We want to build a remotely driven tracked scout robot for the fire brigades of refineries, tank farms and road tunnels. Today somebody has to walk in to find out what is burning. The robot goes in instead, stays in, and sends back colour and thermal pictures, obstacle warnings in smoke, and readings for CO, methane, hydrogen sulphide and hydrogen. It has to last an hour at 1000 °C with no hose or cable behind it. On ordinary jobs, in air up to 35 °C, it should run four hours on a charge, driving about half the time. The brigades charge at 48 V.

It must pass 1.1 m doorways, stay under 1.4 m high wherever its cameras point, and fit a 1.75 m trailer bed. The tail lifts carry 600 kg, so that's the mass limit. I want at least 1.3 m/s on the flat, 30 degree ramps and 200 mm steps. The cameras must see all the way round and 80 degrees up and down. It gets hosed down, so IP66. If it dies inside, a winch must be able to drag it out from either end with its tracks locked. The brigades repair it themselves, so a wheel has to come out without stripping the whole side.

Figure on 40 a year. Each should cost us under 95,000 euros to build, with no more than 15,000 euros of special tooling in total. We have a general metal shop with turning, milling, welding, sheet work and painting. Around us there are foundries, forges, grinders, gear cutters, heat treaters, plastics and rubber moulders, spring makers and board assemblers, plus the usual catalogue suppliers. Tell me plainly where it falls short.

# The design

The hour at 1000 °C governs everything. Rubber, oil and grease can't carry, seal or lubricate anything that the fire reaches, and anything electronic that has to survive must sit behind insulation and be cooled. The second load case is the 30 degree ramp, the third a winch pulling on locked tracks. I size for 680 kg, because my first mass sum already exceeds the 600 kg asked.

**Where an hour of heat goes**

The hull is a welded box of 3 and 4 mm stainless 304, 610 wide, lined with 40 mm of microporous board and 50 under the lid. My estimate is that 13 MJ still get in during the hour, through linings, shafts and ports, with the robot's own losses. That needs a furnace test.

Plain water warming by 50 K would need 13,000 / (4.2 x 50) = 62 L. The room under the motors holds 21 L, and I can't afford the mass. Six sealed plates with 2.25 kg of ice each absorb 6 x 2.25 x 334 = 4.5 MJ by melting alone. Melt water and 6 L of coolant bring the store to about 8 MJ; motors, reducers, battery and plates must take the rest. The price is an outside chiller that freezes the plates before each run.

The head takes some 4 MJ of the total. A store of its own would mean 12 kg of ice up on the column, so the hull's coolant goes there instead, through a rotary union and hollow shafts. A gear pump moves 2 L/min.

**Tracks with nothing to burn**

Each track has 64 cast steel links of 56 pitch, 140 wide, with the track middles 820 apart. Links 200 wide would bring the robot to 1080 before any guard, and add about 40 kg. At 140 the ground pressure is only 6670 / (2 x 140 x 1008) = 0.024 MPa.

The ramp, with 8% rolling loss, asks 6670 x 0.57 / 2 = 1.9 kN per track. At the sprocket's 117 radius that is about 220 N m. A 10 N m servomotor through a 24:1 reducer gives 10 x 24 x 0.94 = 225 N m; the reducer bears 400. The 25 N m brake holds 600 N m at the sprocket, more than the reducer's 400; a ramp or a winch asks under 250.

At a 400 N m peak the track pulls 3.4 kN, 81 mm outside the outer bearing. That bends the 40 mm shaft to about 45 MPa and loads this bearing with 3.4 x 142 / 61 = 8 kN. With torque, its 35 mm hub seat sees √(46² + 3 x 48²) = 95 MPa, before the keyway's notch. These bearings are dry, full-complement cobalt alloy, since grease would burn. Their housing is bolted to a 12 mm pad that reaches from the last hull rib to the rear wall, because the 3 mm side alone would flex.

Rigid wheels would pass every kerb on to the lining boards, so eight trailing arms carry some 830 N each. Coils of Nimonic 90 hold their set to about 550 °C. In full flame they will sag, and the robot then rides on the knitted wire cushions inside them and on solid stops.

A spring pushes each idler forward with about 760 N, and a screw takes up wear. In reverse the idler can see twice the track pull, 6.8 kN. After 3 mm of travel two steel bosses meet and take it.

Wheels run on sintered nickel bushes. Their axles are sleeves, each clamped by one M12 bolt, so once the track is opened, a wheel drops out while the side frame stays on.

**Seeing out of an oven**

Fixed cameras all round would need many hot windows. I use one pan-tilt head with two pods: a thermal and colour camera on one side, a searchlight on the other. Two more cameras, two lamps and a 77 GHz radar look out of the hull's front.

Pan and tilt each have a self-locking 6 N m worm motor and a 51:17 gear pair, 18 N m before losses and 15 rated. The tilt's imbalance asks about 3 N m by estimate. For the pan, a centre of mass 20 mm off axis on the ramp asks 38 x 9.81 x 0.5 x 0.02 = 3.7 N m. Slip clutches let go at 24 N m. The tilt has pin stops 93 degrees from level, since a push through the clutch could otherwise tear the hoses. The wiper's lip presses with some 2 N, under 0.15 N m on its 72 mm arm; its motor gives 0.4.

Power, video and coolant pass the endless pan through a slip ring on the rotary union. All cables run inside. The stop button drops the contactor, sets the brakes and disables every drive, while pump and radio stay on.

**Making forty**

The tooling limit rules out pressed panels and dies. Hull and shell are laser-cut, folded and welded; the shell is 1.5 mm. Only links and sprockets are sand-cast, so the foundry needs only patterns and core boxes. The foundry asks for draft, so the link faces that must fit are milled afterwards.

The cost aim also decides the running gear's material for now. Frames and arms are S355 plate, and wheels are C45; the hour of fire rules both out. Costly alloys go mainly into springs, cushions, bushes and hot bearings.

Motors, reducers, battery, drivers, cameras, radar, gas detector and computer are bought. The battery comes in a flameproof box, and the gas sample passes a flame arrester on its way in and out.

The hull is welded, painted and lined first. Then come front ports, tray, tank, drives, battery and electronics. The side frames go on complete, then sprockets, tracks and guards. The lid carries the pan drive. Its rear hoses and leads are joined while it is held above the hull, the rest through the access opening. Shell and head follow, and the loop is filled last. Later, a screwed cover in the lid gives access to fuses and boards.

**What holds and what doesn't**

- One hour at 1000 °C: missed on paper by the running gear; the rest is to be tested, with almost no reserve. Camera and lamp end near their 60 °C limit by estimate. Plain steel keeps only a few percent of its strength at that heat, so the running gear is the largest doubt. S355 keeps 0.04 x 355 = 14 MPa and 304 little more, while the drive shafts see 95 at peak, so the whole running gear, its shafts and the pads, bosses and ribs that carry them need heat-resisting alloys, sized afresh. The 3 mm hull floor must be worked out hot too. Springs, bushes, seals, panes, the marker lamps outside the lining and the wiper's silicone blade are renewed after full flame.
- Four hours: to be tested. Driving takes about 1 kW, so half-time driving plus electronics uses 2.6 of 4.8 kWh. By estimate 1 kWh of this, or 3.6 MJ, heats the inside, so the ice covers this shift or the hour in the fire, not both.
- 48 V charging: not shown. The battery's charging voltage must be matched to the brigades' chargers.
- Width: met, 995 over the screw heads against 1100.
- Length: met, 1555 against 1750, and about 1610 with the idlers' screws and springs run right out on a worn track.
- Height: met, 1268 at the worst tilt against 1400.
- 600 kg: missed. It comes to about 680 kg ready to run, before the new alloys and cameras, and your lifts could drop it. It needs a stronger lift, rated for its full mass; will that do?
- 1.3 m/s: met, 125 rpm x 13 x 56 mm = 1.5 m/s.
- 30 degrees: to be tested. On paper the drive torque has only 1 to 2% in hand, on a guessed rolling loss, and grip is unproven. Some 10 kg more would use that up, so the drive needs more torque, from motor or ratio, and must be checked again with the new alloys and cameras.
- 200 mm step: to be tested. The idler axle stands 325 high, so the track meets the edge on its ramp.
- View: missed close to the robot. The head moves as asked, with endless pan and 90 degrees up and down. Looking steeply down, though, the camera sees the robot's own deck and not the ground beside it. Someone lying there could be run over: sides and tail need cameras too, the side ones above the tracks. Their ports and coolant hoses have still to be worked out, and their heat must be added up. At full tilt the head's hoses bend tightly; their radius must be checked against the maker's limit, and the loops widened if it's too small.
- Pictures, obstacle warning and four gases: all fitted; performance in smoke is to be tested. The radar warns only ahead, so backing out needs one at the tail. The radio's reach, and its antennas in full flame, are still to be worked out.
- IP66: to be tested. The joints have graphite seals.
- Dragging out: missed on paper up a ramp when hot. On the flat, friction of 0.63 gives 4.2 kN, or 2.1 kN per lug and about 7 MPa in its eye. Up a 30 degree ramp it's 6670 x (0.5 + 0.63 x 0.87) = 7 kN. A slanting cable puts that on one lug: 23 MPa, too much for hot steel. The lugs and the 3 and 4 mm hull sheet behind them must be sized for it, then tested, cold and hot.
- Wheel change: met by layout; the track is opened, then it's one bolt per wheel. For return rollers the guard comes off first.
- Cost and tooling: not costed. Sheet work and two cast parts serve them; the running gear's hot alloys will cost more. Robot and tooling must be priced against your 95,000 and 15,000 euros before release, and capacity found to mill 40 x 128 = 5120 links a year.

There is no explosion certificate for the whole robot yet. Until there is, brigades must not treat it as safe in unburnt gas. The four gases asked leave out fuel vapour, so the detector has an infrared sensor for it as well. Such vapour lies low, and the upper inlet, 800 above the ground, would miss it. This sensor therefore draws through a second inlet between the front tow lugs, some 260 up. Any lower, a 200 mm step could tear it off; a shallower layer can still go unseen. Once gases and vapour together reach 10% of their lower explosive limits, the computer stops both tracks. It then lets them only run their moves backwards, turns included, as logged from the motors' encoders, while the operator trims the steering. So the robot can back out but not drive further in, even if the gas met it turning or standing. The delay and the way back have to be tested before release.

I haven't yet put the alloys, the side and tail cameras, the tail radar, the stronger drive or the stronger tow lugs into the model that follows, or settled the lift. All of these hold up its release.

design.py (build123d, millimetres) builds the pieces and their assembly, and ends with product, the parts list, where each made piece names the folder of its shop programs. Part 1 of 6:

FILE: design.py
"""Heat-resistant tracked fire scout: insulated hull, two steel link tracks on sprung wheels, pan-tilt head with two pods."""

import math
from functools import cache
from itertools import combinations

from build123d import *


# ---------------------------------------------------------------- sizes
# The nose points to -y; side +1 is the robot's left. Points in side view are (y, z).
SIDES = (1, -1)
CLEAR = {3: 3.4, 4: 4.5, 5: 5.5, 6: 6.6, 8: 9, 10: 11, 12: 13.5, 16: 17.5}
PITCH = {3: 0.5, 4: 0.7, 5: 0.8, 6: 1, 8: 1.25, 10: 1.5, 12: 1.75, 16: 2}
BEND_R, ROOT_GAP = {1: 1.5, 1.5: 2, 3: 4, 4: 6, 5: 6}, 0.3  # inside radius by sheet thickness
WASHER = {6: (12, 6.4, 1.6), 10: (25, 10.5, 4)}  # ISO 7089 and DIN 7349: outside, bore, thickness
WEDGE_WASHER = {10: (16.6, 10.7, 2.5), 12: (19.5, 13, 2.5), 16: (25.4, 17, 3.4)}  # DIN 25201 pairs
WELD_NUT = {8: (14, 6.5, 10.5), 10: (17, 8, 12.5)}  # DIN 929: across flats, height, hole for its collar
SEAL_CORD, SEAL_GROOVE = 2.5, (3.4, 2)  # rings of graphite cord, squeezed by a fifth

# Track
LINK_PITCH, LINK_W, LINKS, TRACK_X = 56, 140, 64, 410
KNUCKLE_R, GROUSER_H, GROUSER_T, LINK_DRAFT = 9, 32, 10, 2
KNUCKLE_IN, KNUCKLE_OUT, KNUCKLE_PLAY, LINK_STOCK, NOTCH, NOTCH_R = 22, 56, 0.2, 1.5, 13, 4
PAD_HALF, HORN_T, HORN_L, HORN_H = 31, 11, 24, 32
BOSS_H, BOSS_HOLE, BOSS_DEPTH, LINK_BOSSES = 8, 4.2, 9, [(x, y) for x in (-25, 25) for y in (20, 36)]
PIN_D, PIN_SHANK, PIN_L, PIN_KNURL, PIN_TIGHT, PIN_FREE, LINK_BEND, SEATED_BEND = 8, 7.92, 136, 11, 7.98, 8.2, (-65, 30), (-55, 0.5)

# Wheels and suspension; widths are measured from the middle of the track
WHEEL_D, ROLLER_D, WHEEL_HALF, GROOVE_W, GROOVE_DEPTH = 170, 110, 32, 14, 27
RECESS_IN, WHEEL_RIM, RECESS_DEPTH, WHEEL_HOLE_D, WHEEL_HOLES = 48, 6, 20, 25, 8
AXLE_D, WHEEL_BORE, SHAFT_D, ARM_BORE, SPIGOT_D, BOLT_HOLE, RUN = 25, 32, 20, 25, 16, 12.5, 0.12
CHEEK_IN, CHEEK_T, FORK_T, FRAME_IN, FRAME_T, THRUST_T = 37, 8, 10, 50, 5, 4.5
WHEEL_Z = GROUSER_H + KNUCKLE_R + WHEEL_D / 2
FIRST_WHEEL, WHEEL_STEP, WHEEL_BASE = -400, 355, 18 * LINK_PITCH  # the step is 6 1/3 links, so that the wheels meet the track's joints in turn
WHEELS = [(FIRST_WHEEL + y, WHEEL_Z) for y in (0, WHEEL_STEP, 2 * WHEEL_STEP, WHEEL_BASE)]
ARM_PIVOT, ARM_EYE = (-90, 97), (135, -15)  # from the axle
ARM_SLOT, ARM_SLOT_W, ARM_SLOT_ENDS, ARM_WINDOW = 70, 20, (-48, -26), [(30, 44), (30, -10), (100, -16), (100, 8)]  # the slot curves about the pivot
REAR_PIVOT, REAR_EYE = (-78, 107), (11, 182)  # the pivot lies in line with the track's pull on the last wheel, so that the drive doesn't lift it
STRUT_L, STRUT_LEANS, STROKE, DROOP, REAR_STROKE, REAR_DROOP = 220, (17, 8, 2, -55), 75, 25, 52, 8
TRUNNION_D, UPPER_D, SEAT_D, SEAT_T, SEAT_PILOT, PILOT_L, SEAT_SPIGOT, STEM_D = 32, 40, 52, 5, 38, 10, 18, 26
SLEEVE_BORE, SLEEVE_SINK, SLEEVE_L = 10.5, 4, 10  # carry the upper trunnions and the thrust bar in the frame plates
GUIDE_DROP, GUIDE_L, GUIDE_SPIGOT, ROD_D, ROD_HEAD, ROD_ROOM = 100, 40, 24, 12, 18, 18.5
SKID_D, SKID_T, SKID_BORE, SKID_IN = 90, 8, 25, 28  # rollers beside each front strut
# Springs of Nimonic 90 (G = 82.5 GPa), which keeps its set to 550 C: bore, wire, active turns, and how much shorter than free they sit
SPRINGS = {"Front spring": (40, 6, 12.5, 40), "Spring": (40, 5.5, 12, 34), "Rear spring": (40, 8, 9, 11), "Idler spring": (42, 6.5, 9.5, 45)}
SPRING_L = STRUT_L - (TRUNNION_D + UPPER_D) / 2 - 2 * SEAT_T
CUSHION, CUSHION_FREE = (37, 27, SPRING_L - 2 * PILOT_L), 158  # of knitted wire, inside each coil
IDLER_Z, ROLLER_YS, ROLLER_GAP = 325, (-40, 350), 0.5  # the upper run sags onto its rollers; it is drawn straight
FORK_NUT, FORK_PIN, FORK_BAR, BAR_D, BAR_AF, BAR_FLAT = 152, 264, 317, 36, 30, 58  # behind the idler
TAKE_UP, RECOIL = 24, 3  # the idler on its spring, forward and back
TENSION_AHEAD, TENSION_BACK = 28, 32  # by its screw: 31 make up for a link that is taken out, and fully back the track hangs 14 slack
FORK_AHEAD, FORK_BACK = TAKE_UP + TENSION_AHEAD, 20  # room in the frame's slots
CHORD_LIFT = 2.8  # a link that runs onto an end wheel lifts it by so much
IDLER_SPRING_L, IDLER_SEAT_T, IDLER_SEAT_BORE, COLLAR_T = 85, 4, 16.5, 4
SCREW_TAIL, TAIL_WASHER, TAIL_PIN, TAIL_PIN_HOLE = 24, (30, 13, 6), (3, 18), 2.98  # on the tension screw
CASTLE_AF, CASTLE_H, CASTLE_BODY, CASTLE_D, CASTLE_SLOT = 18, 15, 10, 16, 3.5  # DIN 935 M12
SPACER_D, SPACER_BORE, SPACER_PILOT = 28, 17, 20
FRAME_BOLTS = [(-395, 272), (-325, 385), (-130, 390), (-60, 272), (255, 430), (325, 272), (515, 312)]
FRAME_FRONT, FRAME_REAR, FRAME_LOBE, FRAME_ARCH, FRAME_TOP, FRAME_RELIEF = -535, 548, 30, 235, (394, 535), 22
FRAME_WINDOWS = [  # the first lets a spanner swing 55 degrees on the tension screw's tail
    [(-272, 274), (-228, 274), (-228, 376), (-272, 376)],
    [(-168, 258), (-90, 258), (-90, 302), (-30, 302), (-30, 262), (86, 262), (86, 400), (-5, 400), (-95, 362), (-168, 362)],
    [(155, 258), (295, 258), (295, 302), (402, 302), (402, 445), (290, 445), (290, 400), (155, 400)]]
GUARD_X, GUARD_FOLD, GUARD_HEM, GUARD_TUCK, GUARD_LIP = 486, 249, 172, 14, 19
GUARD_NOSE, GUARD_TAIL = [(-527, GUARD_FOLD), (-572, 313), (-581, 356), (-566, 385), (-532, 396)], [(520, 530), (540, GUARD_FOLD)]
STAY_SCREWS, GUARD_POSTS = [(-465, 375), (-465, 277)], [(80, 435), (475, 475), (420, 277)]

# Track drive, with z outward from the pad on the hull
SPROCKET, TEETH, TOOTH_TIP, TOOTH_T, TOOTH_IN = (660, 476), 13, 132, 10, 34
SPROCKET_R = LINK_PITCH / 2 / math.sin(math.pi / TEETH)
HUB_D, HUB_FROM, HUB_TO, HUB_BORE, WEB_ROOT, WEB_HOLE, WEB_PCD, END_T = 64, 36, 146, 35, 16, 25, 152, 8
PAD_T, PAD_D, PAD_SEAL, HOUSING_PCD, HOUSING_FLANGE, HOUSING_FLANGE_T = 12, 190, 130, 155, 180, 10
HOUSING_D, HOUSING_IN, HOUSING_NOSE, HOUSING_OUT, TIE_PCD, TIE_DEPTH = 125, -62, 100, 33, 102, 23
PAD_BORE = HOUSING_D + 0.3
WAIST_D, WAIST = 86, (-34, -6)
DOWEL_D, DOWEL_BORE, DOWEL_SINK = 16, 10.5, 3  # steel sleeves through the thermal ring
BIG_BEARING, BIG_SEAL, BEARING_SEATS, COLLAR_D = (40, 80, 18), (40, 62, 8), (-58, 3), 48  # 6208
RING_T, RING_BORE, STUB_D, STUB_END, DRIVE_KEYS = 10, 64, 35, -150, (-112, 88)
KEY_W, KEY_H, KEY_SEAT, KEY_DEPTH, KEYWAY_DEPTH, KEY_L, PAN_KEY_L = 10, 8, 9.97, 5, 3.3, 63, 28  # DIN 6885 A, P9 in the shaft
REDUCER_W, REDUCER_L, REDUCER_REACH, DRIVE_RATIO = 130, 120, 150, 24
MOTOR_W, MOTOR_PILOT, MOTOR_PCD, MOTOR_SHAFT, MOTOR_L, BRAKE_L = 130, 110, 145, 22, 200, 75
REDUCER_FACE = HOUSING_IN - RING_T

# Hull
HULL_X, SIDE_T, WALL_T, FLOOR_T, BRACKET_T = 305, 3, 4, 3, 5
HULL_FRONT, HULL_REAR, HULL_FLOOR, HULL_TOP, BELLY, BROW_Z, RIM_FRONT, SEAM_Y = -600, 780, 200, 700, 130, 625, -510, -440
RIM_T, RIM_W, GASKET_W, GASKET_T, GASKET_GAP, LID_T, LINING_T = 6, 38, 5, 2, WASHER[6][2], 3, 40
RIB, RIB_WALL, RIB_L, RIBS = (30, 25), 3, 490, (-360, -95, 290, 550)  # box ribs beside the frame bosses and drive pads
DRIVE_PAD_Y, DRIVE_PAD_R = (RIBS[-1] + RIB[0] / 2, HULL_REAR - FLOOR_T), 12  # from the last rib to the rear wall
HULL_IN = HULL_X - SIDE_T
LID_TOP = HULL_TOP + RIM_T + GASKET_GAP + LID_T
HULL_LINE = [(RIM_FRONT, HULL_TOP), (HULL_FRONT, BROW_Z), (HULL_FRONT, HULL_FLOOR + BELLY), (HULL_FRONT + BELLY, HULL_FLOOR),
             (HULL_REAR - BELLY, HULL_FLOOR), (HULL_REAR, HULL_FLOOR + BELLY), (HULL_REAR, HULL_TOP)]
LID_SCREWS = [(s * 286, -490 + 125 * k) for s in SIDES for k in range(11)] + [(57 * k, y) for k in (-3, -1, 1, 3) for y in (-490, 760)]
ACCESS, ACCESS_AT, ACCESS_LAP = (410, 190), (0, -230), 25  # in the lid, over fuses, board, computer, radio and gas cells
ACCESS_SCREWS = [(109 * i, ACCESS_AT[1] + 108 * j) for i in range(-2, 3) for j in (-1, 0, 1) if j or abs(i) == 2]
HANDLE_D, HANDLE, HANDLE_R, HANDLE_X = 8, (100, 45), 16, 120  # on the access cover
STOP_AT, STOP_D, STOP_GUARD = (0, 510), 22, (90, 84, 30)  # on the rear wall
PROBE_AT, PROBE_D = (0, 420), 12  # thermocouple in the rear wall
LID_PINS = [(s * 240, y) for s in SIDES for y in (-440, -230, 0, 230, 460)] + [(s * 150, 700) for s in SIDES] + [(0, y) for y in (-400, -40, 380)]
ACCESS_PINS = [(s * x, ACCESS_AT[1] + s * y) for s in SIDES for x, y in ((160, 0), (0, 60))]
LINING_PIN_D, PIN_FOOT, PIN_ROOM, CLIP_D = 3, (22, 1), 14, 38

# Hull front; points are (x, z)
PLATE_HALF, PLATE_Z, PLATE_T, PANEL_HALF, PANEL_T, BEZEL_T, BEZEL_W = 260, (350, 600), 5, 240, 3, 5, 22
FOIL_T = 1  # graphite gaskets under plate and panel
PANEL_Z = PLATE_T + 2 * FOIL_T
DIP_HALF, DIP_Z = 83, 542
PLATE_SCREWS = [(s * 250, 365 + 104 * k) for s in SIDES for k in range(3)]
BEZEL_SCREWS = [(229 * k / 3, 363) for k in range(-3, 4)] + [(s * 229, z) for s in SIDES for z in (429, 508, 587)] + [(73 * k, 531) for k in (-1, 0, 1)]
WINDOW, WINDOW_Z, WINDOW_LAP = (186, 111), 448, 6
RADAR, RADAR_Y, SHELF_W, SHELF_T, SHELF_SCREWS = (150, 105, 34), -506, 130, 5, [(s * 50, -186) for s in SIDES]  # behind the lining
LAMPS, EYES = [(s * 158, 511) for s in SIDES], [(s * 44, 583) for s in SIDES]
LAMP_D, LAMP_L, EYE_D, EYE_L, PORT_D, QUARTZ = 54, 32, 46, 5, 22, (26, 4)
PORT_FLANGE, PORT_SCREWS, PORT_TAP, PORT_TUBE, JACKET_D, JACKET_L = 62, [(s * 26, 0) for s in SIDES], 12, 31, 44, 54
SLOT_X, SLOT_Z, SLOT_FRAME, SLOT, SLOT_T, MARKER_T = 282, 526, (40, 128), (18, 102), 4, 2
SLOT_SCREWS = [(x, z) for x in (-12, 12) for z in (-58, 58)]
RATING, RATING_AT = (106, 29), (-161, 406)
LUG_X, LUG_DOWN, LUG_BASE, LUG_BASE_T, LUG_T, LUG_EYE = 214, 78, (76, 100), 8, 20, (24, 42)
LUG_HOLE, LUG_BOLTS = 12.5, [(x, y) for x in (-25, 25) for y in (-36, 36)]
LOW_INLET, LOW_INLET_D = (0, 0), 12  # a second gas inlet, midway between the front lugs, since fuel vapour lies low

# Shell: corners of the inner face on the left side, (x, y, z)
SKIN_T, DECK_Z, FLANK_X, TAIL_Y, TAIL_TOP, TAIL_HEM, NOTCH_BACK = 1.5, 756, 493, 790, 745, 578, -618
BROW_MID, BROW_END, SHOULDER_TOP = (106, -532, DECK_Z), (415, -448, DECK_Z), (444, -362, DECK_Z)
CREASE_MID, CREASE_END, CREASE_FLANK, CREASE_TAIL = (110, -695, 624), (461, -592), (FLANK_X, -452, 646), (FLANK_X, TAIL_Y, 714)
CHIN_END, CHIN_STEPS, CHIN_FLANK_Z, SKIRT_TIP = (459, -576, 528), [(213, 529), (201, 547), (122, 547)], 543, (FLANK_X, -340, 421)
REFLECTOR = [(288, 558), (436, 555), (442, 606), (322, 594)]
BONNET_Z, BONNET_FOOT, BONNET_TOP, BONNET_BACK, BONNET_TAPER = 802, (360, -385), (308, -339), -72, 42
TURRET_Z, TURRET_TOP, TURRET_FOOT, TURRET_GAP, TURRET_LIP = 856, (134, 15, 293), (283, -60, 388), 3, 32
TURRET_FACET = (272, 100)  # at each front corner: its foot's x in front, and the y where it runs out
TURRET_SCREWS = [(s * 302, y) for s in SIDES for y in (-30, 122, 202, 282, 362)]
VENTS, VENT_Y, VENT_L, VENT_W, VENT_FROM, VENT_STEP = 5, 178, 62, 6, 94, 15
DECK_SCREWS, DECK_BRACKET_X, DECK_SCREW_Y = (-49, -29, 29, 49), 182, -457
SKIRT_BRACKETS, SKIRT_SCREWS, BRACKET_H = [(-180, 588), (270, 642)], [(y, z) for y in (-36, 36) for z in (-22, 22)], 70
SNIFFER, SNIFFER_PCD = (-272, -315), 28
BONNET_SCREWS, POST_PILOT = [(s * 250, y) for s in SIDES for y in (-270, -95)], 8
CLINCH = {4: 5.4, 5: 6.4, 6: 8.7}  # holes for self-clinching nuts

# Service box and antennas
BOX, HATCH, BOX_Y, CAP_LAP, CAP_GASKET, CAP_GAP, HINGE_X, LOCK_Y = (340, 190), (300, 150), 625, 7, 2, 1.5, 100, 680
DRAIN, DRAIN_X = (20, 5), 150  # notches in the foot of the box's wall
SWITCH_AT, SOCKET_AT, COUPLINGS, BREATHER_AT = (-105, 620), (-30, 620), [(50, 620), (115, 620)], (80, 470)
ANTENNAS, ANTENNA_FOOT, VENT_AT, GAS_IN, GAS_OUT = [(s * 244, 712) for s in SIDES], 30, (-80, 470), (-215, -410), (-120, -400)

# Head
HEAD_Y, TILT_Z, TILT_POSE, POD_X = 176, 1079, 8, 176
TABLE_Z, TABLE_T, TABLE_D, TABLE_HUB, FOOT_T, FOOT_PCD = 868, 8, 182, 34, 8, 167
COLUMN_D, COLUMN_WALL, COLUMN_TOP, BAND_D, BAND_BORE, BAND_L, CAP_T, CAP_PCD = 150, 3, 1182, 154, 132, 27, 10, 143
BOSS_D, BOSS_FROM, BOSS_SEAT, BOSS_TO, NECK_D, NECK_TO, NECK_SCREW = 60, 64, 70, 89, 56, 124, 102
TILT_BEARING, TILT_SEAL, GEAR_SEAT, GEAR_FLAT = (25, 47, 12), (30, 47, 7), 28, 1  # 6005
TILT_BORE, PAN_BORE, CABLE_HOLE, CABLE_HOLE_X, TILT_PLATE_X = 18, 20, 17, 48, 7
MODULE, GEAR_TEETH, PINION_TEETH, GEAR_W, GEAR_FROM, GEAR_HUB, BACKLASH = 1.5, 51, 17, 12, 15, 14, 0.25  # the backlash allows 0.3 in the centres
GEAR_CENTRES = MODULE * (GEAR_TEETH + PINION_TEETH) / 2
CARRIER_T, CARRIER_POST, POST_BODY, POST_SPIGOT, WORM_PILOT, SLIP_STUB, FOOT_SEAL = 4, 47, 19, 13, 14, 17, 153
WORM_SCREWS, READER_SCREWS, SLIP_PCD = [(GEAR_CENTRES + x, y) for x in (-10, 30) for y in (-14, 14)], [(30, -6), (30, 6)], 62
GEAR_NECK, RING_SEAT, RING_OUT, RING_Z, CIRCLIP, CIRCLIP_GROOVE = 34, 38, 44, (3, 11), (40, 32.3, 1.5), 1.6  # DIN 471
TILT_HUB_D, TILT_HUB, HUB_FLANGE, HUB_FLANGE_T, HUB_PCD, SHOULDER = 42, (-20, 2), 58, 4, 50, (32, 3)
BRACKET_HALF, BRACKET_LIFT, BRACKET_ARCH, TORQUE_PIN = 40, 3, (54, 38), (8, 30)
TORQUE_PINS = [(TILT_PLATE_X + CARRIER_T / 2, s * (BRACKET_HALF + TORQUE_PIN[0] / 2 + 0.1)) for s in SIDES]
TILT_RANGE, TILT_OVERRUN = 90, 3  # up and down from level, and on to the end stops
STOP_PIN, STOP_PEG, STOP_RADIUS, STOP_PRESS = (8, 26), (6, 10), 29, 0.02  # dowels in the tilt gear and its bracket, which meet before hoses and leads draw taut
POD_D, POD_WALL, POD_HALF, FACE_T, POD_COLLAR, POD_MOUTH, POD_PCD, BACK_T = 130, 3, 133, 8, 14, 100, 112, 10
CAMERA_SCREWS, LAMP_SCREWS, SINK_D = 6, 2, 9
BAND_TAP, COLLAR_TAP, CORE_TAP, WIPER_TAP, WIPER_HOLE, GEAR_HUB_D, PINION_HUB_D, WORM_SHAFT, FLAT_L = 14, 12, 13, 12, 4.1, 46, 20, 10, 10
FACE_SPIGOT, PANE, APERTURE, CORE_SCREWS, LAMP_CLOCK = 10, (60, 6), 54, [(-38, 0), (38, 0)], 132
HOOD_R, HOOD_T, HOOD_SPAN, HOOD_REAR_SPAN, HOOD_ENDS, HOOD_STEP, HOOD_POSTS = 72, 1, 86, 64, (-166, 174), 32, (-90, 90)
WIPER_Y, WIPER_L, WIPER_PARK, WIPER_SWEEP, WIPER_LIFT = 41, 72, 217, 106, 3.2
BLADE, BLADE_FROM = [(-2, 0), (-2, -1), (-0.3, -1), (-0.3, -3.5), (0.3, -3.5), (0.3, -1), (2, -1), (2, 0)], 12  # its thin lip folds over with some 2 N

# Heat protection of the head: linings, ceramic spacers, and the hull's coolant, which comes up through both axes
COLUMN_ROOM, COLUMN_LINED, TABLE_LINING_T, SHAFT_ROOM = 116, (4.5, COLUMN_TOP - TABLE_Z - BAND_L - 4), 22, 34
POD_ROOM, POD_FLOOR, BREAK_T, CORE_D, CORE_L, RING_D, RING_L = 91, -80, 12, 62, 90, 62, 6
POCKET_D, SHIELD_D, COIL_R, LOOP_R, LANE = 66, 70, 25, 22, 3.4  # room for the core on its soft pad, and behind it for the leads' coils and the hoses' loops
PAPER_T, SPINDLE_LINED, SHAFT_LINED = 2, 220, {"Lamp": 28, "Camera": 59}  # wraps in both axes' bores; the tilt shaft's run from there into the pods
HEAD_HOSE, HEAD_TAIL_D, HEAD_TAIL_L, CORE_TAILS, ROTOR_TAILS = 6, 5, 12, [(-14, s * 12) for s in SIDES], [(0, s * 4.5) for s in SIDES]  # for hoses of 4 bore
UNION_FLANGE, UNION_D, UNION_L, SLIP_L, SLIP_TOP, UNION_TAILS = (54, 64), 40, 48, 80, 44, (-40, -20)  # the rotary union above the slip ring; in, out
COOLER_T, COOLER_END, COOLER_R, COOLER_GAP, COOLER_WALL = 12, 138, 33, 0.5, 0.5  # the tilt drive's cold plate and its tube
CORE_Z = -FACE_SPIGOT - BREAK_T
CORE_SPACER, WIPER_SPACER, LENSES = (8, 4.2, BREAK_T), (12, 8.2, 36), [((0, 0), 26), ((0, -21), 10)]  # thermal lens, colour lens
LIGHT_ROD, LIGHT_PCD, LIGHT_TIP = 10, 35, 5  # quartz rods before the searchlight's LEDs

# Inside the hull, with points as (x, y)
FLOOR_Z = HULL_FLOOR + FLOOR_T + LINING_T
LINER_T, LINER_HALF, LINER_Y, LINER_TOP, BASE_T, BASE_HALF = 1, 261.5, (-430, 590), 655, 8, 245
BASE_TOP = FLOOR_Z + LINER_T + BASE_T
BASE_CENTRE, GROWTH = (0, 70), 0.018  # the floor grows by this part at 1000 C
FLOOR_POSTS = [(s * 226, BASE_CENTRE[1] + y) for s in SIDES for y in (-400, 0, 400)]
MICA_D, MICA_NECK, TRAY_PLAY, BASE_SCREW = 35, 16, 0.6, (10, 25, 8, 13, 16, 7)  # ISO 7379: shoulder, thread and head, each with its length
MICA_L = (BASE_SCREW[1] - WASHER[10][2]) / 2
MICA_T = MICA_L - (LINER_T + BASE_T + TRAY_PLAY) / 2
BATTERY, BATTERY_Y, BATTERY_SCREWS = (350, 500, 190), -120, [(x, y) for x in (-192, 192) for y in (-210, 210)]
TANK, TANK_Y, TANK_FLOOR, TANK_SCREWS = (404, 350, 150), 442, 2, [(x, y) for x in (-224, 224) for y in (-120, 120)]
TOP_NIPPLES, LOW_NIPPLES = [(-22, 159), (22, 159), (22, -159)], [(145, 26), (180, 26)]  # return and filling behind the ice, vent; suction and drain before it, as (x, z)
ICE, ICE_PLATES, ICE_PLAY, ICE_EAR, ICE_EAR_X = (400, 300, 22.5), 6, 0.6, 30, 90
ICE_DIMPLES = [(x, y) for x in (-170, 170) for y in (-125, 125)]
PUMP_AT, PUMP_SCREWS = (-90, 192), [(0, -36), (0, 36)]
FLOW_AT, FLOW_L, FLOW_SCREWS = (50, PUMP_AT[1]), 50, [(0, -26), (0, 26)]
COLD, COLD_Y, COLD_Z, COLD_T = (470, 390), -135, 456, 12
COLD_POSTS = [(x, y) for x in (-222, 222) for y in (-160, 170)]
TUBE_D, TUBE_R, TUBE_TURNS, TUBE_END = 10, 50, (-120, 110), 235
BOARD, BOARD_T, BOARD_R, BOARD_AT, BOARD_LIFT = (150, 110), 1.6, 3, (0, -120), 10
BOARD_HOLES = [(x, y) for x in (-70, 70) for y in (-50, 50)]
BOARD_PLUGS = {  # middle of each socket
    "supply": (-52, 47), "stop": (-32, 47), "contactor": (-18, 47), "right brake": (-4, 47), "left brake": (10, 47), "pump": (24, 47), "lamps": (38, 47), "pan motor": (52, 47),
    "second stop": (54.5, -47), "enable": (62, 17), "head": (30, -47), "pan encoder": (-8, -47), "bus": (-40, -47)}
UNITS = {  # on the cold plate: body (x, y, height), places, screws
    "Servo driver": ((84, 150, 52), [(s * 150, 95) for s in SIDES], [(x, y) for x in (-50, 50) for y in (-55, 55)]),
    "Converter": ((84, 90, 36), [(150, -45)], [(-50, 0), (50, 0)]),
    "Computer": ((84, 90, 48), [(-150, -45)], [(-50, 0), (50, 0)]),
    "Radio": ((84, 70, 28), [(150, -140)], [(-50, 0), (50, 0)]),
    "Gas module": ((84, 70, 56), [(-150, -140)], [(-50, 0), (50, 0)]),
    "Contactor": ((44, 56, 66), [(0, 62)], [(-30, 0), (30, 0)]),
    "Fuse": ((44, 70, 32), [(0, -18)], [(-30, 0), (30, 0)]),
    "Sensor module": ((60, 36, 24), [(0, 175)], [(-38, 0), (38, 0)]),
}


# ---------------------------------------------------------------- sketches and features
UP, DOWN = (Align.CENTER, Align.CENTER, Align.MIN), (Align.CENTER, Align.CENTER, Align.MAX)
FLIP = Rot(180, 0, 0)


def polar(radius, angle, centre=(0, 0)):
    return centre[0] + radius * math.cos(math.radians(angle)), centre[1] + radius * math.sin(math.radians(angle))


def circle_of(count, diameter, start=0):
    return [polar(diameter / 2, start + 360 * k / count) for k in range(count)]


def plus(a, b):
    return tuple(p + q for p, q in zip(a, b))


def heading(a, b):
    return math.degrees(math.atan2(b[1] - a[1], b[0] - a[0]))


def solve(miss, low, high):
    """Where miss(x) changes sign between low and high."""
    rising = miss(low) < 0
    for _ in range(28):
        mid = (low + high) / 2
        low, high = (mid, high) if (miss(mid) < 0) == rising else (low, mid)
    return mid


def outline(*points, radius=0, bevel=False):
    """A face through corners (x, y) or (x, y, radius); with bevel the third number is a chamfer."""
    spots, runs = [Vector(p[0], p[1]) for p in points], []
    for k, p in enumerate(points):
        size, here = p[2] if len(p) > 2 else radius, spots[k]
        a, b = (spots[k - 1] - here).normalized(), (spots[(k + 1) % len(spots)] - here).normalized()
        half = math.radians(a.get_angle(b)) / 2
        back = size if bevel else size / math.tan(half)
        crown = [here + (a + b).normalized() * (size / math.sin(half) - size)] if size and not bevel else []
        runs.append([here + a * back, *crown, here + b * back] if size else [here])
    edges = []
    for run, following in zip(runs, runs[1:] + runs[:1]):
        if len(run) > 1:
            edges.append(Edge.make_three_point_arc(*run) if len(run) == 3 else Edge.make_line(*run))
        edges.append(Edge.make_line(run[-1], following[0]))
    face = Face(Wire(edges))
    return face if face.normal_at().Z > 0 else -face


def section(*points):
    """Half the section of a turned piece, through (diameter, z) or (diameter, z, chamfer)."""
    return Plane.XZ * outline(*[(p[0] / 2, *p[1:]) for p in points], bevel=True)


def bent(t, *points, radius=None):
    """The section of a bent strip: one face runs through the points, and the metal lies to its left."""
    radius = BEND_R[t] if radius is None else radius
    ways = [heading(a, b) for a, b in zip(points, points[1:])]
    near, far = [], []
    for p, before, after in zip(points, ways[:1] + ways, ways + ways[-1:]):
        turn = (after - before + 180) % 360 - 180
        near.append((*p, radius + t * (turn > 0) if turn and radius else 0))
        far.append((*polar(t / math.cos(math.radians(turn / 2)), before + turn / 2 + 90, p), radius + t * (turn < 0) if turn and radius else 0))
    return outline(*near, *far[::-1])


def rounded(size, radius, at=(0, 0)):
    return outline(*[(at[0] + i * size[0] / 2, at[1] + j * size[1] / 2) for i, j in ((-1, -1), (1, -1), (1, 1), (-1, 1))], radius=radius)


def hexagon(flats, z=0):
    return level(z) * outline(*circle_of(6, flats / math.cos(math.radians(30))))


def lobed(*eyes):
    """The outline that wraps round circles (x, y, radius), given anticlockwise."""
    ways = [heading(a, b) - math.degrees(math.acos((a[2] - b[2]) / math.dist(a[:2], b[:2]))) for a, b in zip(eyes, eyes[1:] + eyes[:1])]
    edges = []
    for k, (eye, following) in enumerate(zip(eyes, eyes[1:] + eyes[:1])):
        wrap = (ways[k] - ways[k - 1]) % 360
        edges.append(Edge.make_three_point_arc(*[polar(eye[2], ways[k - 1] + wrap * part, eye) for part in (0, 0.5, 1)]))
        edges.append(Edge.make_line(polar(eye[2], ways[k], eye), polar(following[2], ways[k], following)))
    return Face(Wire(edges))


def involute(teeth):
    """A 20 degree spur gear with a tooth on +x."""
    pitch = MODULE * teeth / 2
    base, tip, root = pitch * math.cos(math.radians(20)), pitch + MODULE, pitch - 1.25 * MODULE
    unwound = lambda r: math.tan(a := math.acos(min(base / r, 1))) - a
    half = lambda r: math.degrees((math.pi * MODULE - BACKLASH) / 4 / pitch + unwound(pitch) - unwound(r))
    radii, edges = [root + (tip - root) * k / 5 for k in range(6)], []
    for k in range(teeth):
        mid, step = 360 * k / teeth, 360 / teeth
        rise, fall = [polar(r, mid - half(r)) for r in radii], [polar(r, mid + half(r)) for r in radii[::-1]]
        edges += [Edge.make_spline([Vector(p) for p in rise]), Edge.make_three_point_arc(rise[-1], polar(tip, mid), fall[0]),
                  Edge.make_spline([Vector(p) for p in fall]), Edge.make_three_point_arc(fall[-1], polar(root, mid + step / 2), polar(root, mid + step - half(root)))]
    return Face(Wire(edges))


def holes(spots, d, depth=None, on=Plane.XY):
    """Holes square to a plane: right through, or down from it to a depth."""
    with Locations(on), Locations(*spots):
        if depth:
            Cylinder(d / 2, depth, align=DOWN, mode=Mode.SUBTRACT)
        else:
            Hole(d / 2)


def cut(sketch, depth):
    extrude(sketch, depth, both=True, mode=Mode.SUBTRACT)


def level(z):
    return Plane.XY.offset(z)


def under(z):
    return Plane((0, 0, z), (1, 0, 0), (0, 0, -1))


def facing(y):
    """A plane that looks forward, with (x, z) as its coordinates."""
    return Plane.XZ.offset(-y)


def facet(corners, inside):
    """The plane of a facet, looking away from a point inside."""
    a, b, c = map(Vector, corners[:3])
    normal = (b - a).cross(c - a).normalized()
    return Plane(a, b - a, normal if normal.dot(a - Vector(inside)) > 0 else -normal)


def onto(corners, x=None, y=None, z=None):
    """The point in the plane of three corners that has the two coordinates given."""
    plane, given = facet(corners, (0, 0, 0)), (x, y, z)
    known = Vector(*[v or 0 for v in given])
    missing = (plane.origin - known).dot(plane.z_dir) / tuple(plane.z_dir)[given.index(None)]
    return tuple(missing if v is None else v for v in given)


def other_side(*corners):
    return [(-x, y, z) for x, y, z in corners]


def fold(facets, t, inside):
    """A folded sheet, t thick outside the facets; each is bent from the first one that shares an edge with it."""
    planes, rims, bends = [facet(f, inside) for f in facets], [[Vector(p) for p in f] for f in facets], []

    def trim(k, origin, way):
        kept, ends = [], []
        for p, q in zip(rims[k], rims[k][1:] + rims[k][:1]):
            u, v = (p - origin).dot(way), (q - origin).dot(way)
            kept += [p] * (u > 0)
            if u * v < 0:
                ends.append(p + (q - p) * (u / (u - v)))
                kept.append(ends[-1])
        rims[k] = kept

    def inward(k, a, b):
        way = planes[k].z_dir.cross(b - a).normalized()
        return way if way.dot(sum(map(Vector, facets[k]), Vector()) / len(facets[k]) - a) > 0 else -way

    for k in range(1, len(facets)):
        j = next(j for j in range(k) if len(set(facets[j]) & set(facets[k])) == 2)
        a, b = (Vector(p) for p in facets[k] if p in facets[j])
        along, ways = (b - a).normalized(), [inward(i, a, b) for i in (j, k)]
        angle, outward = planes[j].z_dir.get_angle(planes[k].z_dir), ways[1].dot(planes[j].z_dir) < 0
        radius = BEND_R[t] + (0 if outward else t)
        back = radius * math.tan(math.radians(angle) / 2)
        for i, way in zip((j, k), ways):
            trim(i, a + way * back, way)
        bends.append((j, k, a, along, ways, back, angle, -radius if outward else radius))
    for j, k in combinations(range(len(facets)), 2):  # flanges that meet at a corner leave a root gap for the weld
        if len(shared := set(facets[j]) & set(facets[k])) == 2 and (j, k) not in [bend[:2] for bend in bends]:
            a, b = map(Vector, shared)
            for i in (j, k):
                trim(i, a + inward(i, a, b) * ROOT_GAP, inward(i, a, b))
    for plane, rim in zip(planes, rims):
        extrude(Face(Wire.make_polygon(rim)), t, dir=plane.z_dir)
    for j, k, a, along, ways, back, angle, radius in bends:
        spans = [sorted((p - a).dot(along) for p in rims[i] if abs((p - a).dot(way) - back) < 1e-6) for i, way in zip((j, k), ways)]
        start, normal = a + ways[0] * back, planes[j].z_dir
        p, q = start + along * (max(s[0] for s in spans) + t), start + along * (min(s[-1] for s in spans) - t)
        revolve(Face(Wire.make_polygon([p, q, q + normal * t, p + normal * t])), Axis(start + normal * radius, normal.cross(planes[k].z_dir)), angle)


HOUSING_BOLTS, TIE_BOLTS, MOTOR_SCREWS = circle_of(6, HOUSING_PCD), circle_of(4, TIE_PCD, 45), circle_of(4, MOTOR_PCD, 45)
FOOT_SCREWS, CAP_SCREWS, SLIP_SCREWS, HUB_SCREWS = circle_of(6, FOOT_PCD, 30), circle_of(4, CAP_PCD, 45), circle_of(4, SLIP_PCD, 45), circle_of(3, HUB_PCD, 60)


# ---------------------------------------------------------------- the run of the track
PIVOTS = [plus(w, pivot) for w, pivot in zip(WHEELS, [ARM_PIVOT] * 3 + [REAR_PIVOT])]


def arm_turn(j, lift):
    """How far an arm turns as its wheel rises."""
    return math.degrees(math.asin((WHEEL_Z + lift - PIVOTS[j][1]) / math.dist(PIVOTS[j], WHEELS[j]))) - heading(PIVOTS[j], WHEELS[j])


# A running track lifts the end wheels a little, and their arms swing them back
RUNNING_ENDS = [(polar(math.dist(PIVOTS[j], WHEELS[j]), heading(PIVOTS[j], WHEELS[j]) + arm_turn(j, CHORD_LIFT), PIVOTS[j])[0], WHEEL_Z) for j in (0, -1)]


def track_path(idler_y, ends=(WHEELS[0], WHEELS[-1])):
    """The closed line that the pins follow. From each even s it wraps a wheel (first road wheel, idler, sprocket, last road wheel),
    from each odd s it runs straight on."""
    wrap = math.hypot(WHEEL_D / 2 + KNUCKLE_R, LINK_PITCH / 2)
    rounds = [(*ends[0], wrap), (idler_y, IDLER_Z, wrap), (*SPROCKET, SPROCKET_R), (*ends[1], wrap)]
    ways = [heading(a, b) + math.degrees(math.acos((a[2] - b[2]) / math.dist(a[:2], b[:2]))) for a, b in zip(rounds, rounds[1:])]
    lift_off = math.degrees(math.asin(LINK_PITCH / 2 / wrap))
    arcs = list(zip([-90 - lift_off, *ways], [*ways, -90 + lift_off]))
    on = lambda k, part: polar(rounds[k][2], arcs[k][0] - (arcs[k][0] - arcs[k][1]) % 360 * part, rounds[k])

    def path(s):
        k, part = int(s // 2) % 4, s % 2
        return on(k, part) if part <= 1 else tuple(p + (q - p) * (part - 1) for p, q in zip(on(k, 1), on((k + 1) % 4, 0)))

    return path


def stations(path, s):
    """Values of s a pitch apart, once round the track."""
    found = [s]
    while len(found) <= LINKS:
        pin = path(s)
        while math.dist(path(s + 0.04), pin) < LINK_PITCH:
            s += 0.04
        found.append(s := solve(lambda v: math.dist(path(v), pin) - LINK_PITCH, s, s + 0.04))
    return found


IDLER = (solve(lambda y: stations(track_path(y), -1)[-1] - 7, -630, -600), IDLER_Z)  # where the track is taut
STATIONS = stations(track_path(IDLER[0]), -1)[:-1]
PINS = list(map(track_path(IDLER[0]), STATIONS))
SEATED = max(k for k in range(LINKS) if STATIONS[k] < 5)  # the pin that the sprocket has just taken


@cache
def pins_after(pitches):
    """The pins once the track has run so far forward; the sprung idler keeps it taut."""
    whole, part = divmod(pitches, 1)
    if whole:
        return [pins_after(part)[(k - int(whole)) % LINKS] for k in range(LINKS)]
    start = STATIONS[SEATED] - part * (STATIONS[SEATED] - STATIONS[SEATED - 1])
    idler_y = solve(lambda y: stations(track_path(y, RUNNING_ENDS), start)[-1] - start - 8, IDLER[0] - TAKE_UP, IDLER[0] + RECOIL)
    path = track_path(idler_y, RUNNING_ENDS)
    found = stations(path, start)
    return [path(found[(k - SEATED) % LINKS]) for k in range(LINKS)]


def roller_at(y):
    """The middle of a return roller, under the nearest link of the upper run."""
    k = min((k for k in range(LINKS - 1) if PINS[k][1] > IDLER_Z), key=lambda k: abs(PINS[k][0] + LINK_PITCH / 2 - y))
    along = heading(*PINS[k:k + 2])
    return polar(ROLLER_D / 2 + KNUCKLE_R + ROLLER_GAP, along - 90, polar(LINK_PITCH / 2, along, PINS[k]))


ROLLER_SPOTS = [roller_at(y) for y in ROLLER_YS]
SPROCKET_CLOCK = heading(SPROCKET, max(PINS, key=sum))

STRUT_EYES = [plus(w, eye) for w, eye in zip(WHEELS, [ARM_EYE] * 3 + [REAR_EYE])]
STRUT_TOPS = [polar(STRUT_L, 90 - lean, eye) for eye, lean in zip(STRUT_EYES, STRUT_LEANS)]
NUT_AT, GUIDE_AT, THRUST_AT = (plus(IDLER, (y, 0)) for y in (FORK_NUT, FORK_PIN, FORK_BAR))


# ---------------------------------------------------------------- track
def knuckle(start, end, y):
    """Half the section of a knuckle; its ends are crowned for draft."""
    crown = KNUCKLE_R * math.tan(math.radians(LINK_DRAFT))
    return outline((start, y), (end, y), (end - crown, y + KNUCKLE_R), (start + crown, y + KNUCKLE_R))


def drafted(sketch, up, down):
    extrude(sketch, up, taper=LINK_DRAFT)
    extrude(sketch, -down, taper=LINK_DRAFT)


@cache
def link_casting():
    """The link as it leaves the sand: pins along x, the grouser below the parting, the horn above it."""
    half, near, far, gap = LINK_W / 2, NOTCH - LINK_STOCK, LINK_PITCH - NOTCH + LINK_STOCK, KNUCKLE_IN - LINK_STOCK
    with BuildPart() as part:
        revolve(knuckle(-half, half, 0), Axis.X)
        for s in SIDES:
            revolve(knuckle(*sorted((s * gap, s * (KNUCKLE_OUT + LINK_STOCK))), LINK_PITCH), Axis((0, LINK_PITCH, 0), (1, 0, 0)))
            drafted(outline((s * (half - 9), 4), (s * (half - 1), 4), (s * (KNUCKLE_OUT - 2), far + 7), (s * (KNUCKLE_OUT - 10), far + 7)), 5, 6)  # side struts
        pad = [(gap, 1), (gap, near), (PAD_HALF, near + 4), (PAD_HALF, LINK_PITCH - 1), (gap + 0.6, LINK_PITCH - 1), (gap + 0.6, far)]
        drafted(outline(*pad, *[(-x, y) for x, y in pad[::-1]]), KNUCKLE_R - 0.2, 0.5)
        for s in SIDES:
            extrude(outline((s * (gap - 7), 5), (s * (gap - 1), 5), (s * (PAD_HALF - 1), far + 6), (s * (PAD_HALF - 7), far + 6)), -6, taper=LINK_DRAFT)  # ribs
        with Locations(*LINK_BOSSES):
            Cone(4.7, 5, BOSS_H, align=DOWN)
        bar = lambda z, width, t: level(z) * rounded((width, t), 3)
        loft([bar(0, LINK_W - 1, GROUSER_T), bar(8 - GROUSER_H, LINK_W - 3, GROUSER_T - 2), bar(-GROUSER_H, LINK_W - 16, GROUSER_T - 3)], ruled=True)
        horn = lambda z, t, length: level(z) * rounded((t, length), 2.5, (0, LINK_PITCH / 2))
        loft([horn(KNUCKLE_R - 1, HORN_T, HORN_L), horn(HORN_H, HORN_T - 3, HORN_L - 12)])
    return part.part


NOTCH_FLOOR = -KNUCKLE_R - 1
LINK_NOTCHES = [  # milled for the neighbours' knuckles: from x, to x, from y, to y
    *[(*sorted((s * (KNUCKLE_IN - KNUCKLE_PLAY), s * (KNUCKLE_OUT + KNUCKLE_PLAY))), -NOTCH - 2, NOTCH) for s in SIDES],
    *[(*sorted(ends), LINK_PITCH - NOTCH, LINK_PITCH + NOTCH + 2) for ends in ((-KNUCKLE_IN, KNUCKLE_IN), (KNUCKLE_OUT, LINK_W / 2), (-KNUCKLE_OUT, -LINK_W / 2))]]


@cache
def make_track_link():
    with BuildPart() as part:
        add(link_casting())
        for x0, x1, y0, y1 in LINK_NOTCHES:
            extrude(level(NOTCH_FLOOR) * rounded((x1 - x0, y1 - y0), NOTCH_R, ((x0 + x1) / 2, (y0 + y1) / 2)), HORN_H, mode=Mode.SUBTRACT)
        holes([(0, 0)], PIN_TIGHT, on=Plane.YZ)
        holes([(LINK_PITCH, 0)], PIN_FREE, on=Plane.YZ)
        holes(LINK_BOSSES, BOSS_HOLE, BOSS_DEPTH + 1, level(BOSS_DEPTH - BOSS_H))
    return part.part


def track_pin(shank):
    with BuildPart() as part:
        Cylinder(shank / 2, PIN_L)
        with Locations(level(PIN_L / 2)):
            Cylinder(PIN_D / 2, PIN_KNURL, align=DOWN)
        rims = part.edges().filter_by(GeomType.CIRCLE).sort_by(Axis.Z)
        chamfer([rims[0], rims[-1]], 0.8)
    return part.part


@cache
def make_track_pin():
    """The shank is ground after hardening; the upper end is knurled, and bites into the link's outer eye."""
    return track_pin(PIN_SHANK)


# ---------------------------------------------------------------- wheels and suspension
def grooved(d):
    core, half = d - 2 * GROOVE_DEPTH, GROOVE_W / 2
    return section((WHEEL_BORE, -WHEEL_HALF, 0.8), (d, -WHEEL_HALF, 2), (d, -half), (core, -half), (core, half), (d, half), (d, WHEEL_HALF, 2), (WHEEL_BORE, WHEEL_HALF, 0.8))


WHEEL_SPOTS = circle_of(WHEEL_HOLES, RECESS_IN + WHEEL_HOLE_D + 10)


def recessed_wheel(d, spots):
    with BuildPart() as part:
        revolve(grooved(d))
        with BuildSketch(level(WHEEL_HALF), under(-WHEEL_HALF)):
            Circle(d / 2 - WHEEL_RIM)
            Circle(RECESS_IN / 2, mode=Mode.SUBTRACT)
        extrude(amount=-RECESS_DEPTH, mode=Mode.SUBTRACT)
        if spots:
            holes(spots, WHEEL_HOLE_D)
    return part.part


@cache
def make_wheel():
    return recessed_wheel(WHEEL_D, WHEEL_SPOTS)


@cache
def make_return_roller():
    return recessed_wheel(ROLLER_D, [])


def bush(shaft, seat, length):
    """A bought flanged bush of sintered nickel with graphite, which runs dry and hot."""
    with BuildPart() as part:
        revolve(section((shaft + RUN, THRUST_T, 0.5), (shaft + RUN, -length, 0.3), (seat, -length, 0.6), (seat, 0), (seat + 8, 0), (seat + 8, THRUST_T, 0.3)))
    return part.part


@cache
def make_wheel_bush():
    return bush(AXLE_D, WHEEL_BORE, 22.5)


@cache
def make_arm_bush():
    return bush(SHAFT_D, ARM_BORE, CHEEK_T - 0.5)


def cross_pin(steps, tapped=True, sunk=False):
    """A pin across the track: (diameter, half length) from the middle outward, with M10 and a sleeve's seat in both ends."""
    half = [p for (d, z), (smaller, _) in zip(steps, steps[1:]) for p in ((d, z, 0.5), (smaller, z))] + [(*steps[-1], 0.8), (0, steps[-1][1])]
    with BuildPart() as part:
        revolve(section(*half, *[(p[0], -p[1], *p[2:]) for p in half[::-1]]))
        for end in (level(steps[-1][1]), under(-steps[-1][1])):
            if tapped:
                holes([(0, 0)], 10, 26, end)
            if sunk:
                holes([(0, 0)], SPIGOT_D, SLEEVE_SINK, end)
    return part.part


CHEEK_OUT, FRAME_OUT = CHEEK_IN + CHEEK_T, FRAME_IN + FRAME_T
JOURNAL, TRUNNION_END = SPIGOT_D - 0.15, FRAME_IN - 0.5


def running_pin(d, half, stock=0):
    """A sleeve of hardened stainless steel, ground outside. An M12 bolt clamps it between two plates;
    with that drawn it slides out sideways, together with its wheel or arm."""
    edge = 0.5 + stock / 2
    with BuildPart() as part:
        revolve(section((BOLT_HOLE, -half, 0.3), (d + stock, -half, edge), (d + stock, half, edge), (BOLT_HOLE, half, 0.3)))
    return part.part


AXLE, ROLLER_AXLE, PIVOT_SHAFT = (AXLE_D, CHEEK_IN), (AXLE_D, FRAME_IN), (SHAFT_D, FRAME_IN)


@cache
def make_axle():
    return running_pin(*AXLE)


@cache
def make_roller_axle():
    return running_pin(*ROLLER_AXLE)


@cache
def make_roller_spacer():
    with BuildPart() as part:
        revolve(section((AXLE_D + 0.2, 0, 0.3), (WHEEL_BORE + 3, 0, 0.3), (WHEEL_BORE + 3, FRAME_IN - CHEEK_IN, 0.3), (AXLE_D + 0.2, FRAME_IN - CHEEK_IN, 0.3)))
    return part.part


@cache
def make_pivot_shaft():
    return running_pin(*PIVOT_SHAFT)


def cross_drilled(blank, d):
    with BuildPart() as part:
        add(blank)
        holes([(0, 0)], d, on=Plane.YZ)
    return part.part


@cache
def make_lower_trunnion():
    return cross_drilled(cross_pin([(TRUNNION_D, SKID_IN - 0.5), (SKID_BORE - 0.2, CHEEK_IN - 0.5), (JOURNAL, CHEEK_OUT + 0.5)]), SEAT_SPIGOT)


@cache
def make_skid_roller():
    """Where an obstacle lifts the track between two wheels, a pair of these meets the links while the horns still pass 6 under the trunnion."""
    with BuildPart() as part:
        Cylinder(SKID_D / 2, SKID_T)
        holes([(0, 0)], SKID_BORE)
    return part.part


@cache
def make_upper_trunnion():
    """It ends between the frame plates, so that a strut drops out whole once its two sleeves are drawn."""
    return cross_drilled(cross_pin([(UPPER_D, SEAT_D / 2), (GUIDE_SPIGOT, TRUNNION_END)], sunk=True), GUIDE_SPIGOT)


@cache
def make_trunnion_sleeve():
    with BuildPart() as part:
        revolve(section((SLEEVE_BORE, 0), (JOURNAL, 0, 0.5), (JOURNAL, SLEEVE_L, 0.5), (SLEEVE_BORE, SLEEVE_L)))
    return part.part


POST_TOP, REAR_POST_TOP = (STRUT_L - GUIDE_DROP - stroke for stroke in (STROKE, REAR_STROKE))
ROD_L, REAR_ROD_L = GUIDE_L + STROKE + DROOP, GUIDE_L + REAR_STROKE + REAR_DROOP


def spring_post(top):
    """Lower seat of coil and cushion, and the last stop; z = 0 is the trunnion's axis."""
    r, tight = TRUNNION_D / 2, SEAT_SPIGOT + 0.06
    with BuildPart() as part:
        revolve(section((0, 2 - r), (tight, 2 - r, 0.8), (tight, r), (SEAT_D, r, 0.5), (SEAT_D, r + SEAT_T, 0.5), (SEAT_PILOT, r + SEAT_T),
                        (SEAT_PILOT, r + SEAT_T + PILOT_L, 1.5), (STEM_D, r + SEAT_T + PILOT_L), (STEM_D, top, 1), (0, top)))
        holes([(0, 0)], 10, 24, level(top))
    return part.part


@cache
def make_spring_post():
    return spring_post(POST_TOP)


@cache
def make_rear_post():
    return spring_post(REAR_POST_TOP)


@cache
def make_spring_guide():
    """Upper spring seat; z = 0 is the trunnion's axis. The shoulder screw slides in its foot, with its head sunk deep, well under the upper run."""
    r, tight, floor = UPPER_D / 2, GUIDE_SPIGOT + 0.06, GUIDE_L - GUIDE_DROP
    pilot = -r - SEAT_T - PILOT_L
    with BuildPart() as part:
        revolve(section((ROD_D + 0.2, -GUIDE_DROP, 0.5), (STEM_D, -GUIDE_DROP, 1), (STEM_D, pilot), (SEAT_PILOT, pilot, 1.5), (SEAT_PILOT, -r - SEAT_T), (SEAT_D, -r - SEAT_T, 0.5), (SEAT_D, -r, 0.5),
                        (tight, -r), (tight, r - 2, 0.6), (ROD_ROOM, r - 2), (ROD_ROOM, floor), (ROD_D + 0.2, floor)))
    return part.part


def tube(outside, bore, length, z=0):
    with BuildPart() as part:
        revolve(section((bore, z), (outside, z), (outside, z + length), (bore, z + length)))
    return part.part


FITTED = {name: IDLER_SPRING_L if name == "Idler spring" else SPRING_L for name in SPRINGS}


@cache
def make_spring(name):
    bore, wire, _, _ = SPRINGS[name]
    return tube(bore + 2 * wire, bore, FITTED[name])


@cache
def make_cushion():
    """It stiffens as it is squeezed and damps by the rubbing of its wires, where rubber and oil would burn."""
    return tube(*CUSHION)


def arm_cheek(pivot, eye):
    with BuildPart() as part:
        extrude(lobed((*pivot, 25), (0, 0, 24), (*eye, 20)), CHEEK_T / 2, both=True)
        holes([pivot], ARM_BORE)
        holes([(0, 0)], BOLT_HOLE)
        holes([eye], SPIGOT_D)
    return part.part


@cache
def make_arm_cheek():
    start, end = ARM_SLOT_ENDS
    with BuildPart() as part:
        add(arm_cheek(ARM_PIVOT, ARM_EYE))
        with BuildSketch() as slot:
            SlotArc(Edge.make_three_point_arc(*[polar(ARM_SLOT, angle, ARM_PIVOT) for angle in (start, (start + end) / 2, end)]), ARM_SLOT_W)
        cut(slot.sketch, CHEEK_T)
        cut(outline(*ARM_WINDOW, radius=8), CHEEK_T)
    return part.part


@cache
def make_rear_cheek():
    with BuildPart() as part:
        add(arm_cheek(REAR_PIVOT, REAR_EYE))
        holes([tuple(v / 3 for v in plus(REAR_PIVOT, REAR_EYE))], 60)
    return part.part


@cache
def make_fork_cheek():
    with BuildPart() as part:
        extrude(lobed((0, 0, 24), (FORK_NUT, -6, 24), (FORK_PIN, 0, 18), (FORK_NUT, 16, 24)), FORK_T / 2, both=True)
        holes([(0, 0)], BOLT_HOLE)
        holes([(FORK_NUT, 0)], SHAFT_D)
        holes([(FORK_PIN, 0)], SPIGOT_D)
    return part.part


@cache
def make_fork_pin():
    """Pressed into the fork's tail; like the ends of the nut, it slides in a slot of the frame."""
    tight, collar, face, tip = SPIGOT_D + 0.06, CHEEK_IN + FORK_T, FRAME_IN - 0.3, FRAME_OUT - 0.5
    with BuildPart() as part:
        revolve(section((0, CHEEK_IN), (tight, CHEEK_IN, 0.8), (tight, collar), (24, collar, 0.3), (24, face, 0.3), (SPIGOT_D, face), (SPIGOT_D, tip, 0.8), (0, tip)))
    return part.part


@cache
def make_fork_nut():
    return cross_drilled(cross_pin([(BAR_D, CHEEK_IN), (SHAFT_D + 0.06, FRAME_IN - 0.3), (SPIGOT_D, FRAME_OUT - 0.5)], tapped=False), 16)


@cache
def make_thrust_bar():
    with BuildPart() as part:
        add(cross_drilled(cross_pin([(BAR_D, CHEEK_IN - 0.5), (GUIDE_SPIGOT, TRUNNION_END)], sunk=True), SPIGOT_D))
        with Locations(*[(s * (BAR_AF / 2 + 5), 0, 0) for s in SIDES]):  # faces for the spring's seat and the screw's washer
            Box(10, BAR_D, BAR_FLAT, mode=Mode.SUBTRACT)
    return part.part


IDLER_SPRING_Z = BAR_AF / 2 + IDLER_SEAT_T
SCREW_SEAT = IDLER_SPRING_Z + IDLER_SPRING_L + IDLER_SEAT_T
SCREW_TIP, SCREW_COLLAR, SCREW_NECK = FORK_BAR - WHEEL_D / 2 - TENSION_BACK - 2, SCREW_SEAT + COLLAR_T, BAR_AF / 2 + TAKE_UP
TAIL_END, TAIL_NUT_Z = -SCREW_NECK - SCREW_TAIL, -SCREW_NECK - TAIL_WASHER[2]
TAIL_PIN_Z = TAIL_NUT_Z - CASTLE_BODY - 2


@cache
def make_tension_screw():
    """M16 at the fork, a collar for the spring, and a shank that slides in the thrust bar, whose axis is z = 0.
    The castle nut on its M12 tail, locked by a cross pin, turns it and is the forward stop."""
    with BuildPart() as part:
        revolve(section((0, TAIL_END), (12, TAIL_END, 1), (12, -SCREW_NECK), (JOURNAL, -SCREW_NECK, 0.3), (JOURNAL, SCREW_SEAT),
                        (28, SCREW_SEAT, 0.5), (28, SCREW_COLLAR, 0.5), (16, SCREW_COLLAR), (16, SCREW_TIP, 1.3), (0, SCREW_TIP)))
        holes([(0, TAIL_PIN_Z)], TAIL_PIN_HOLE, on=Plane.YZ)
    return part.part


@cache
def make_idler_seat():
    """One at each end of the idler spring; their bosses meet, and take the track's pull in reverse."""
    (bore, wire, _, _), hole = SPRINGS["Idler spring"], IDLER_SEAT_BORE
    rim_d, pilot, end = bore + 2 * wire, IDLER_SEAT_T + 6, IDLER_SEAT_T + (IDLER_SPRING_L - RECOIL) / 2
    with BuildPart() as part:
        revolve(section((hole, 0), (rim_d, 0, 0.5), (rim_d, IDLER_SEAT_T, 0.5), (bore - 1, IDLER_SEAT_T), (bore - 1, pilot, 2), (26, pilot), (26, end, 0.5), (hole, end)))
    return part.part
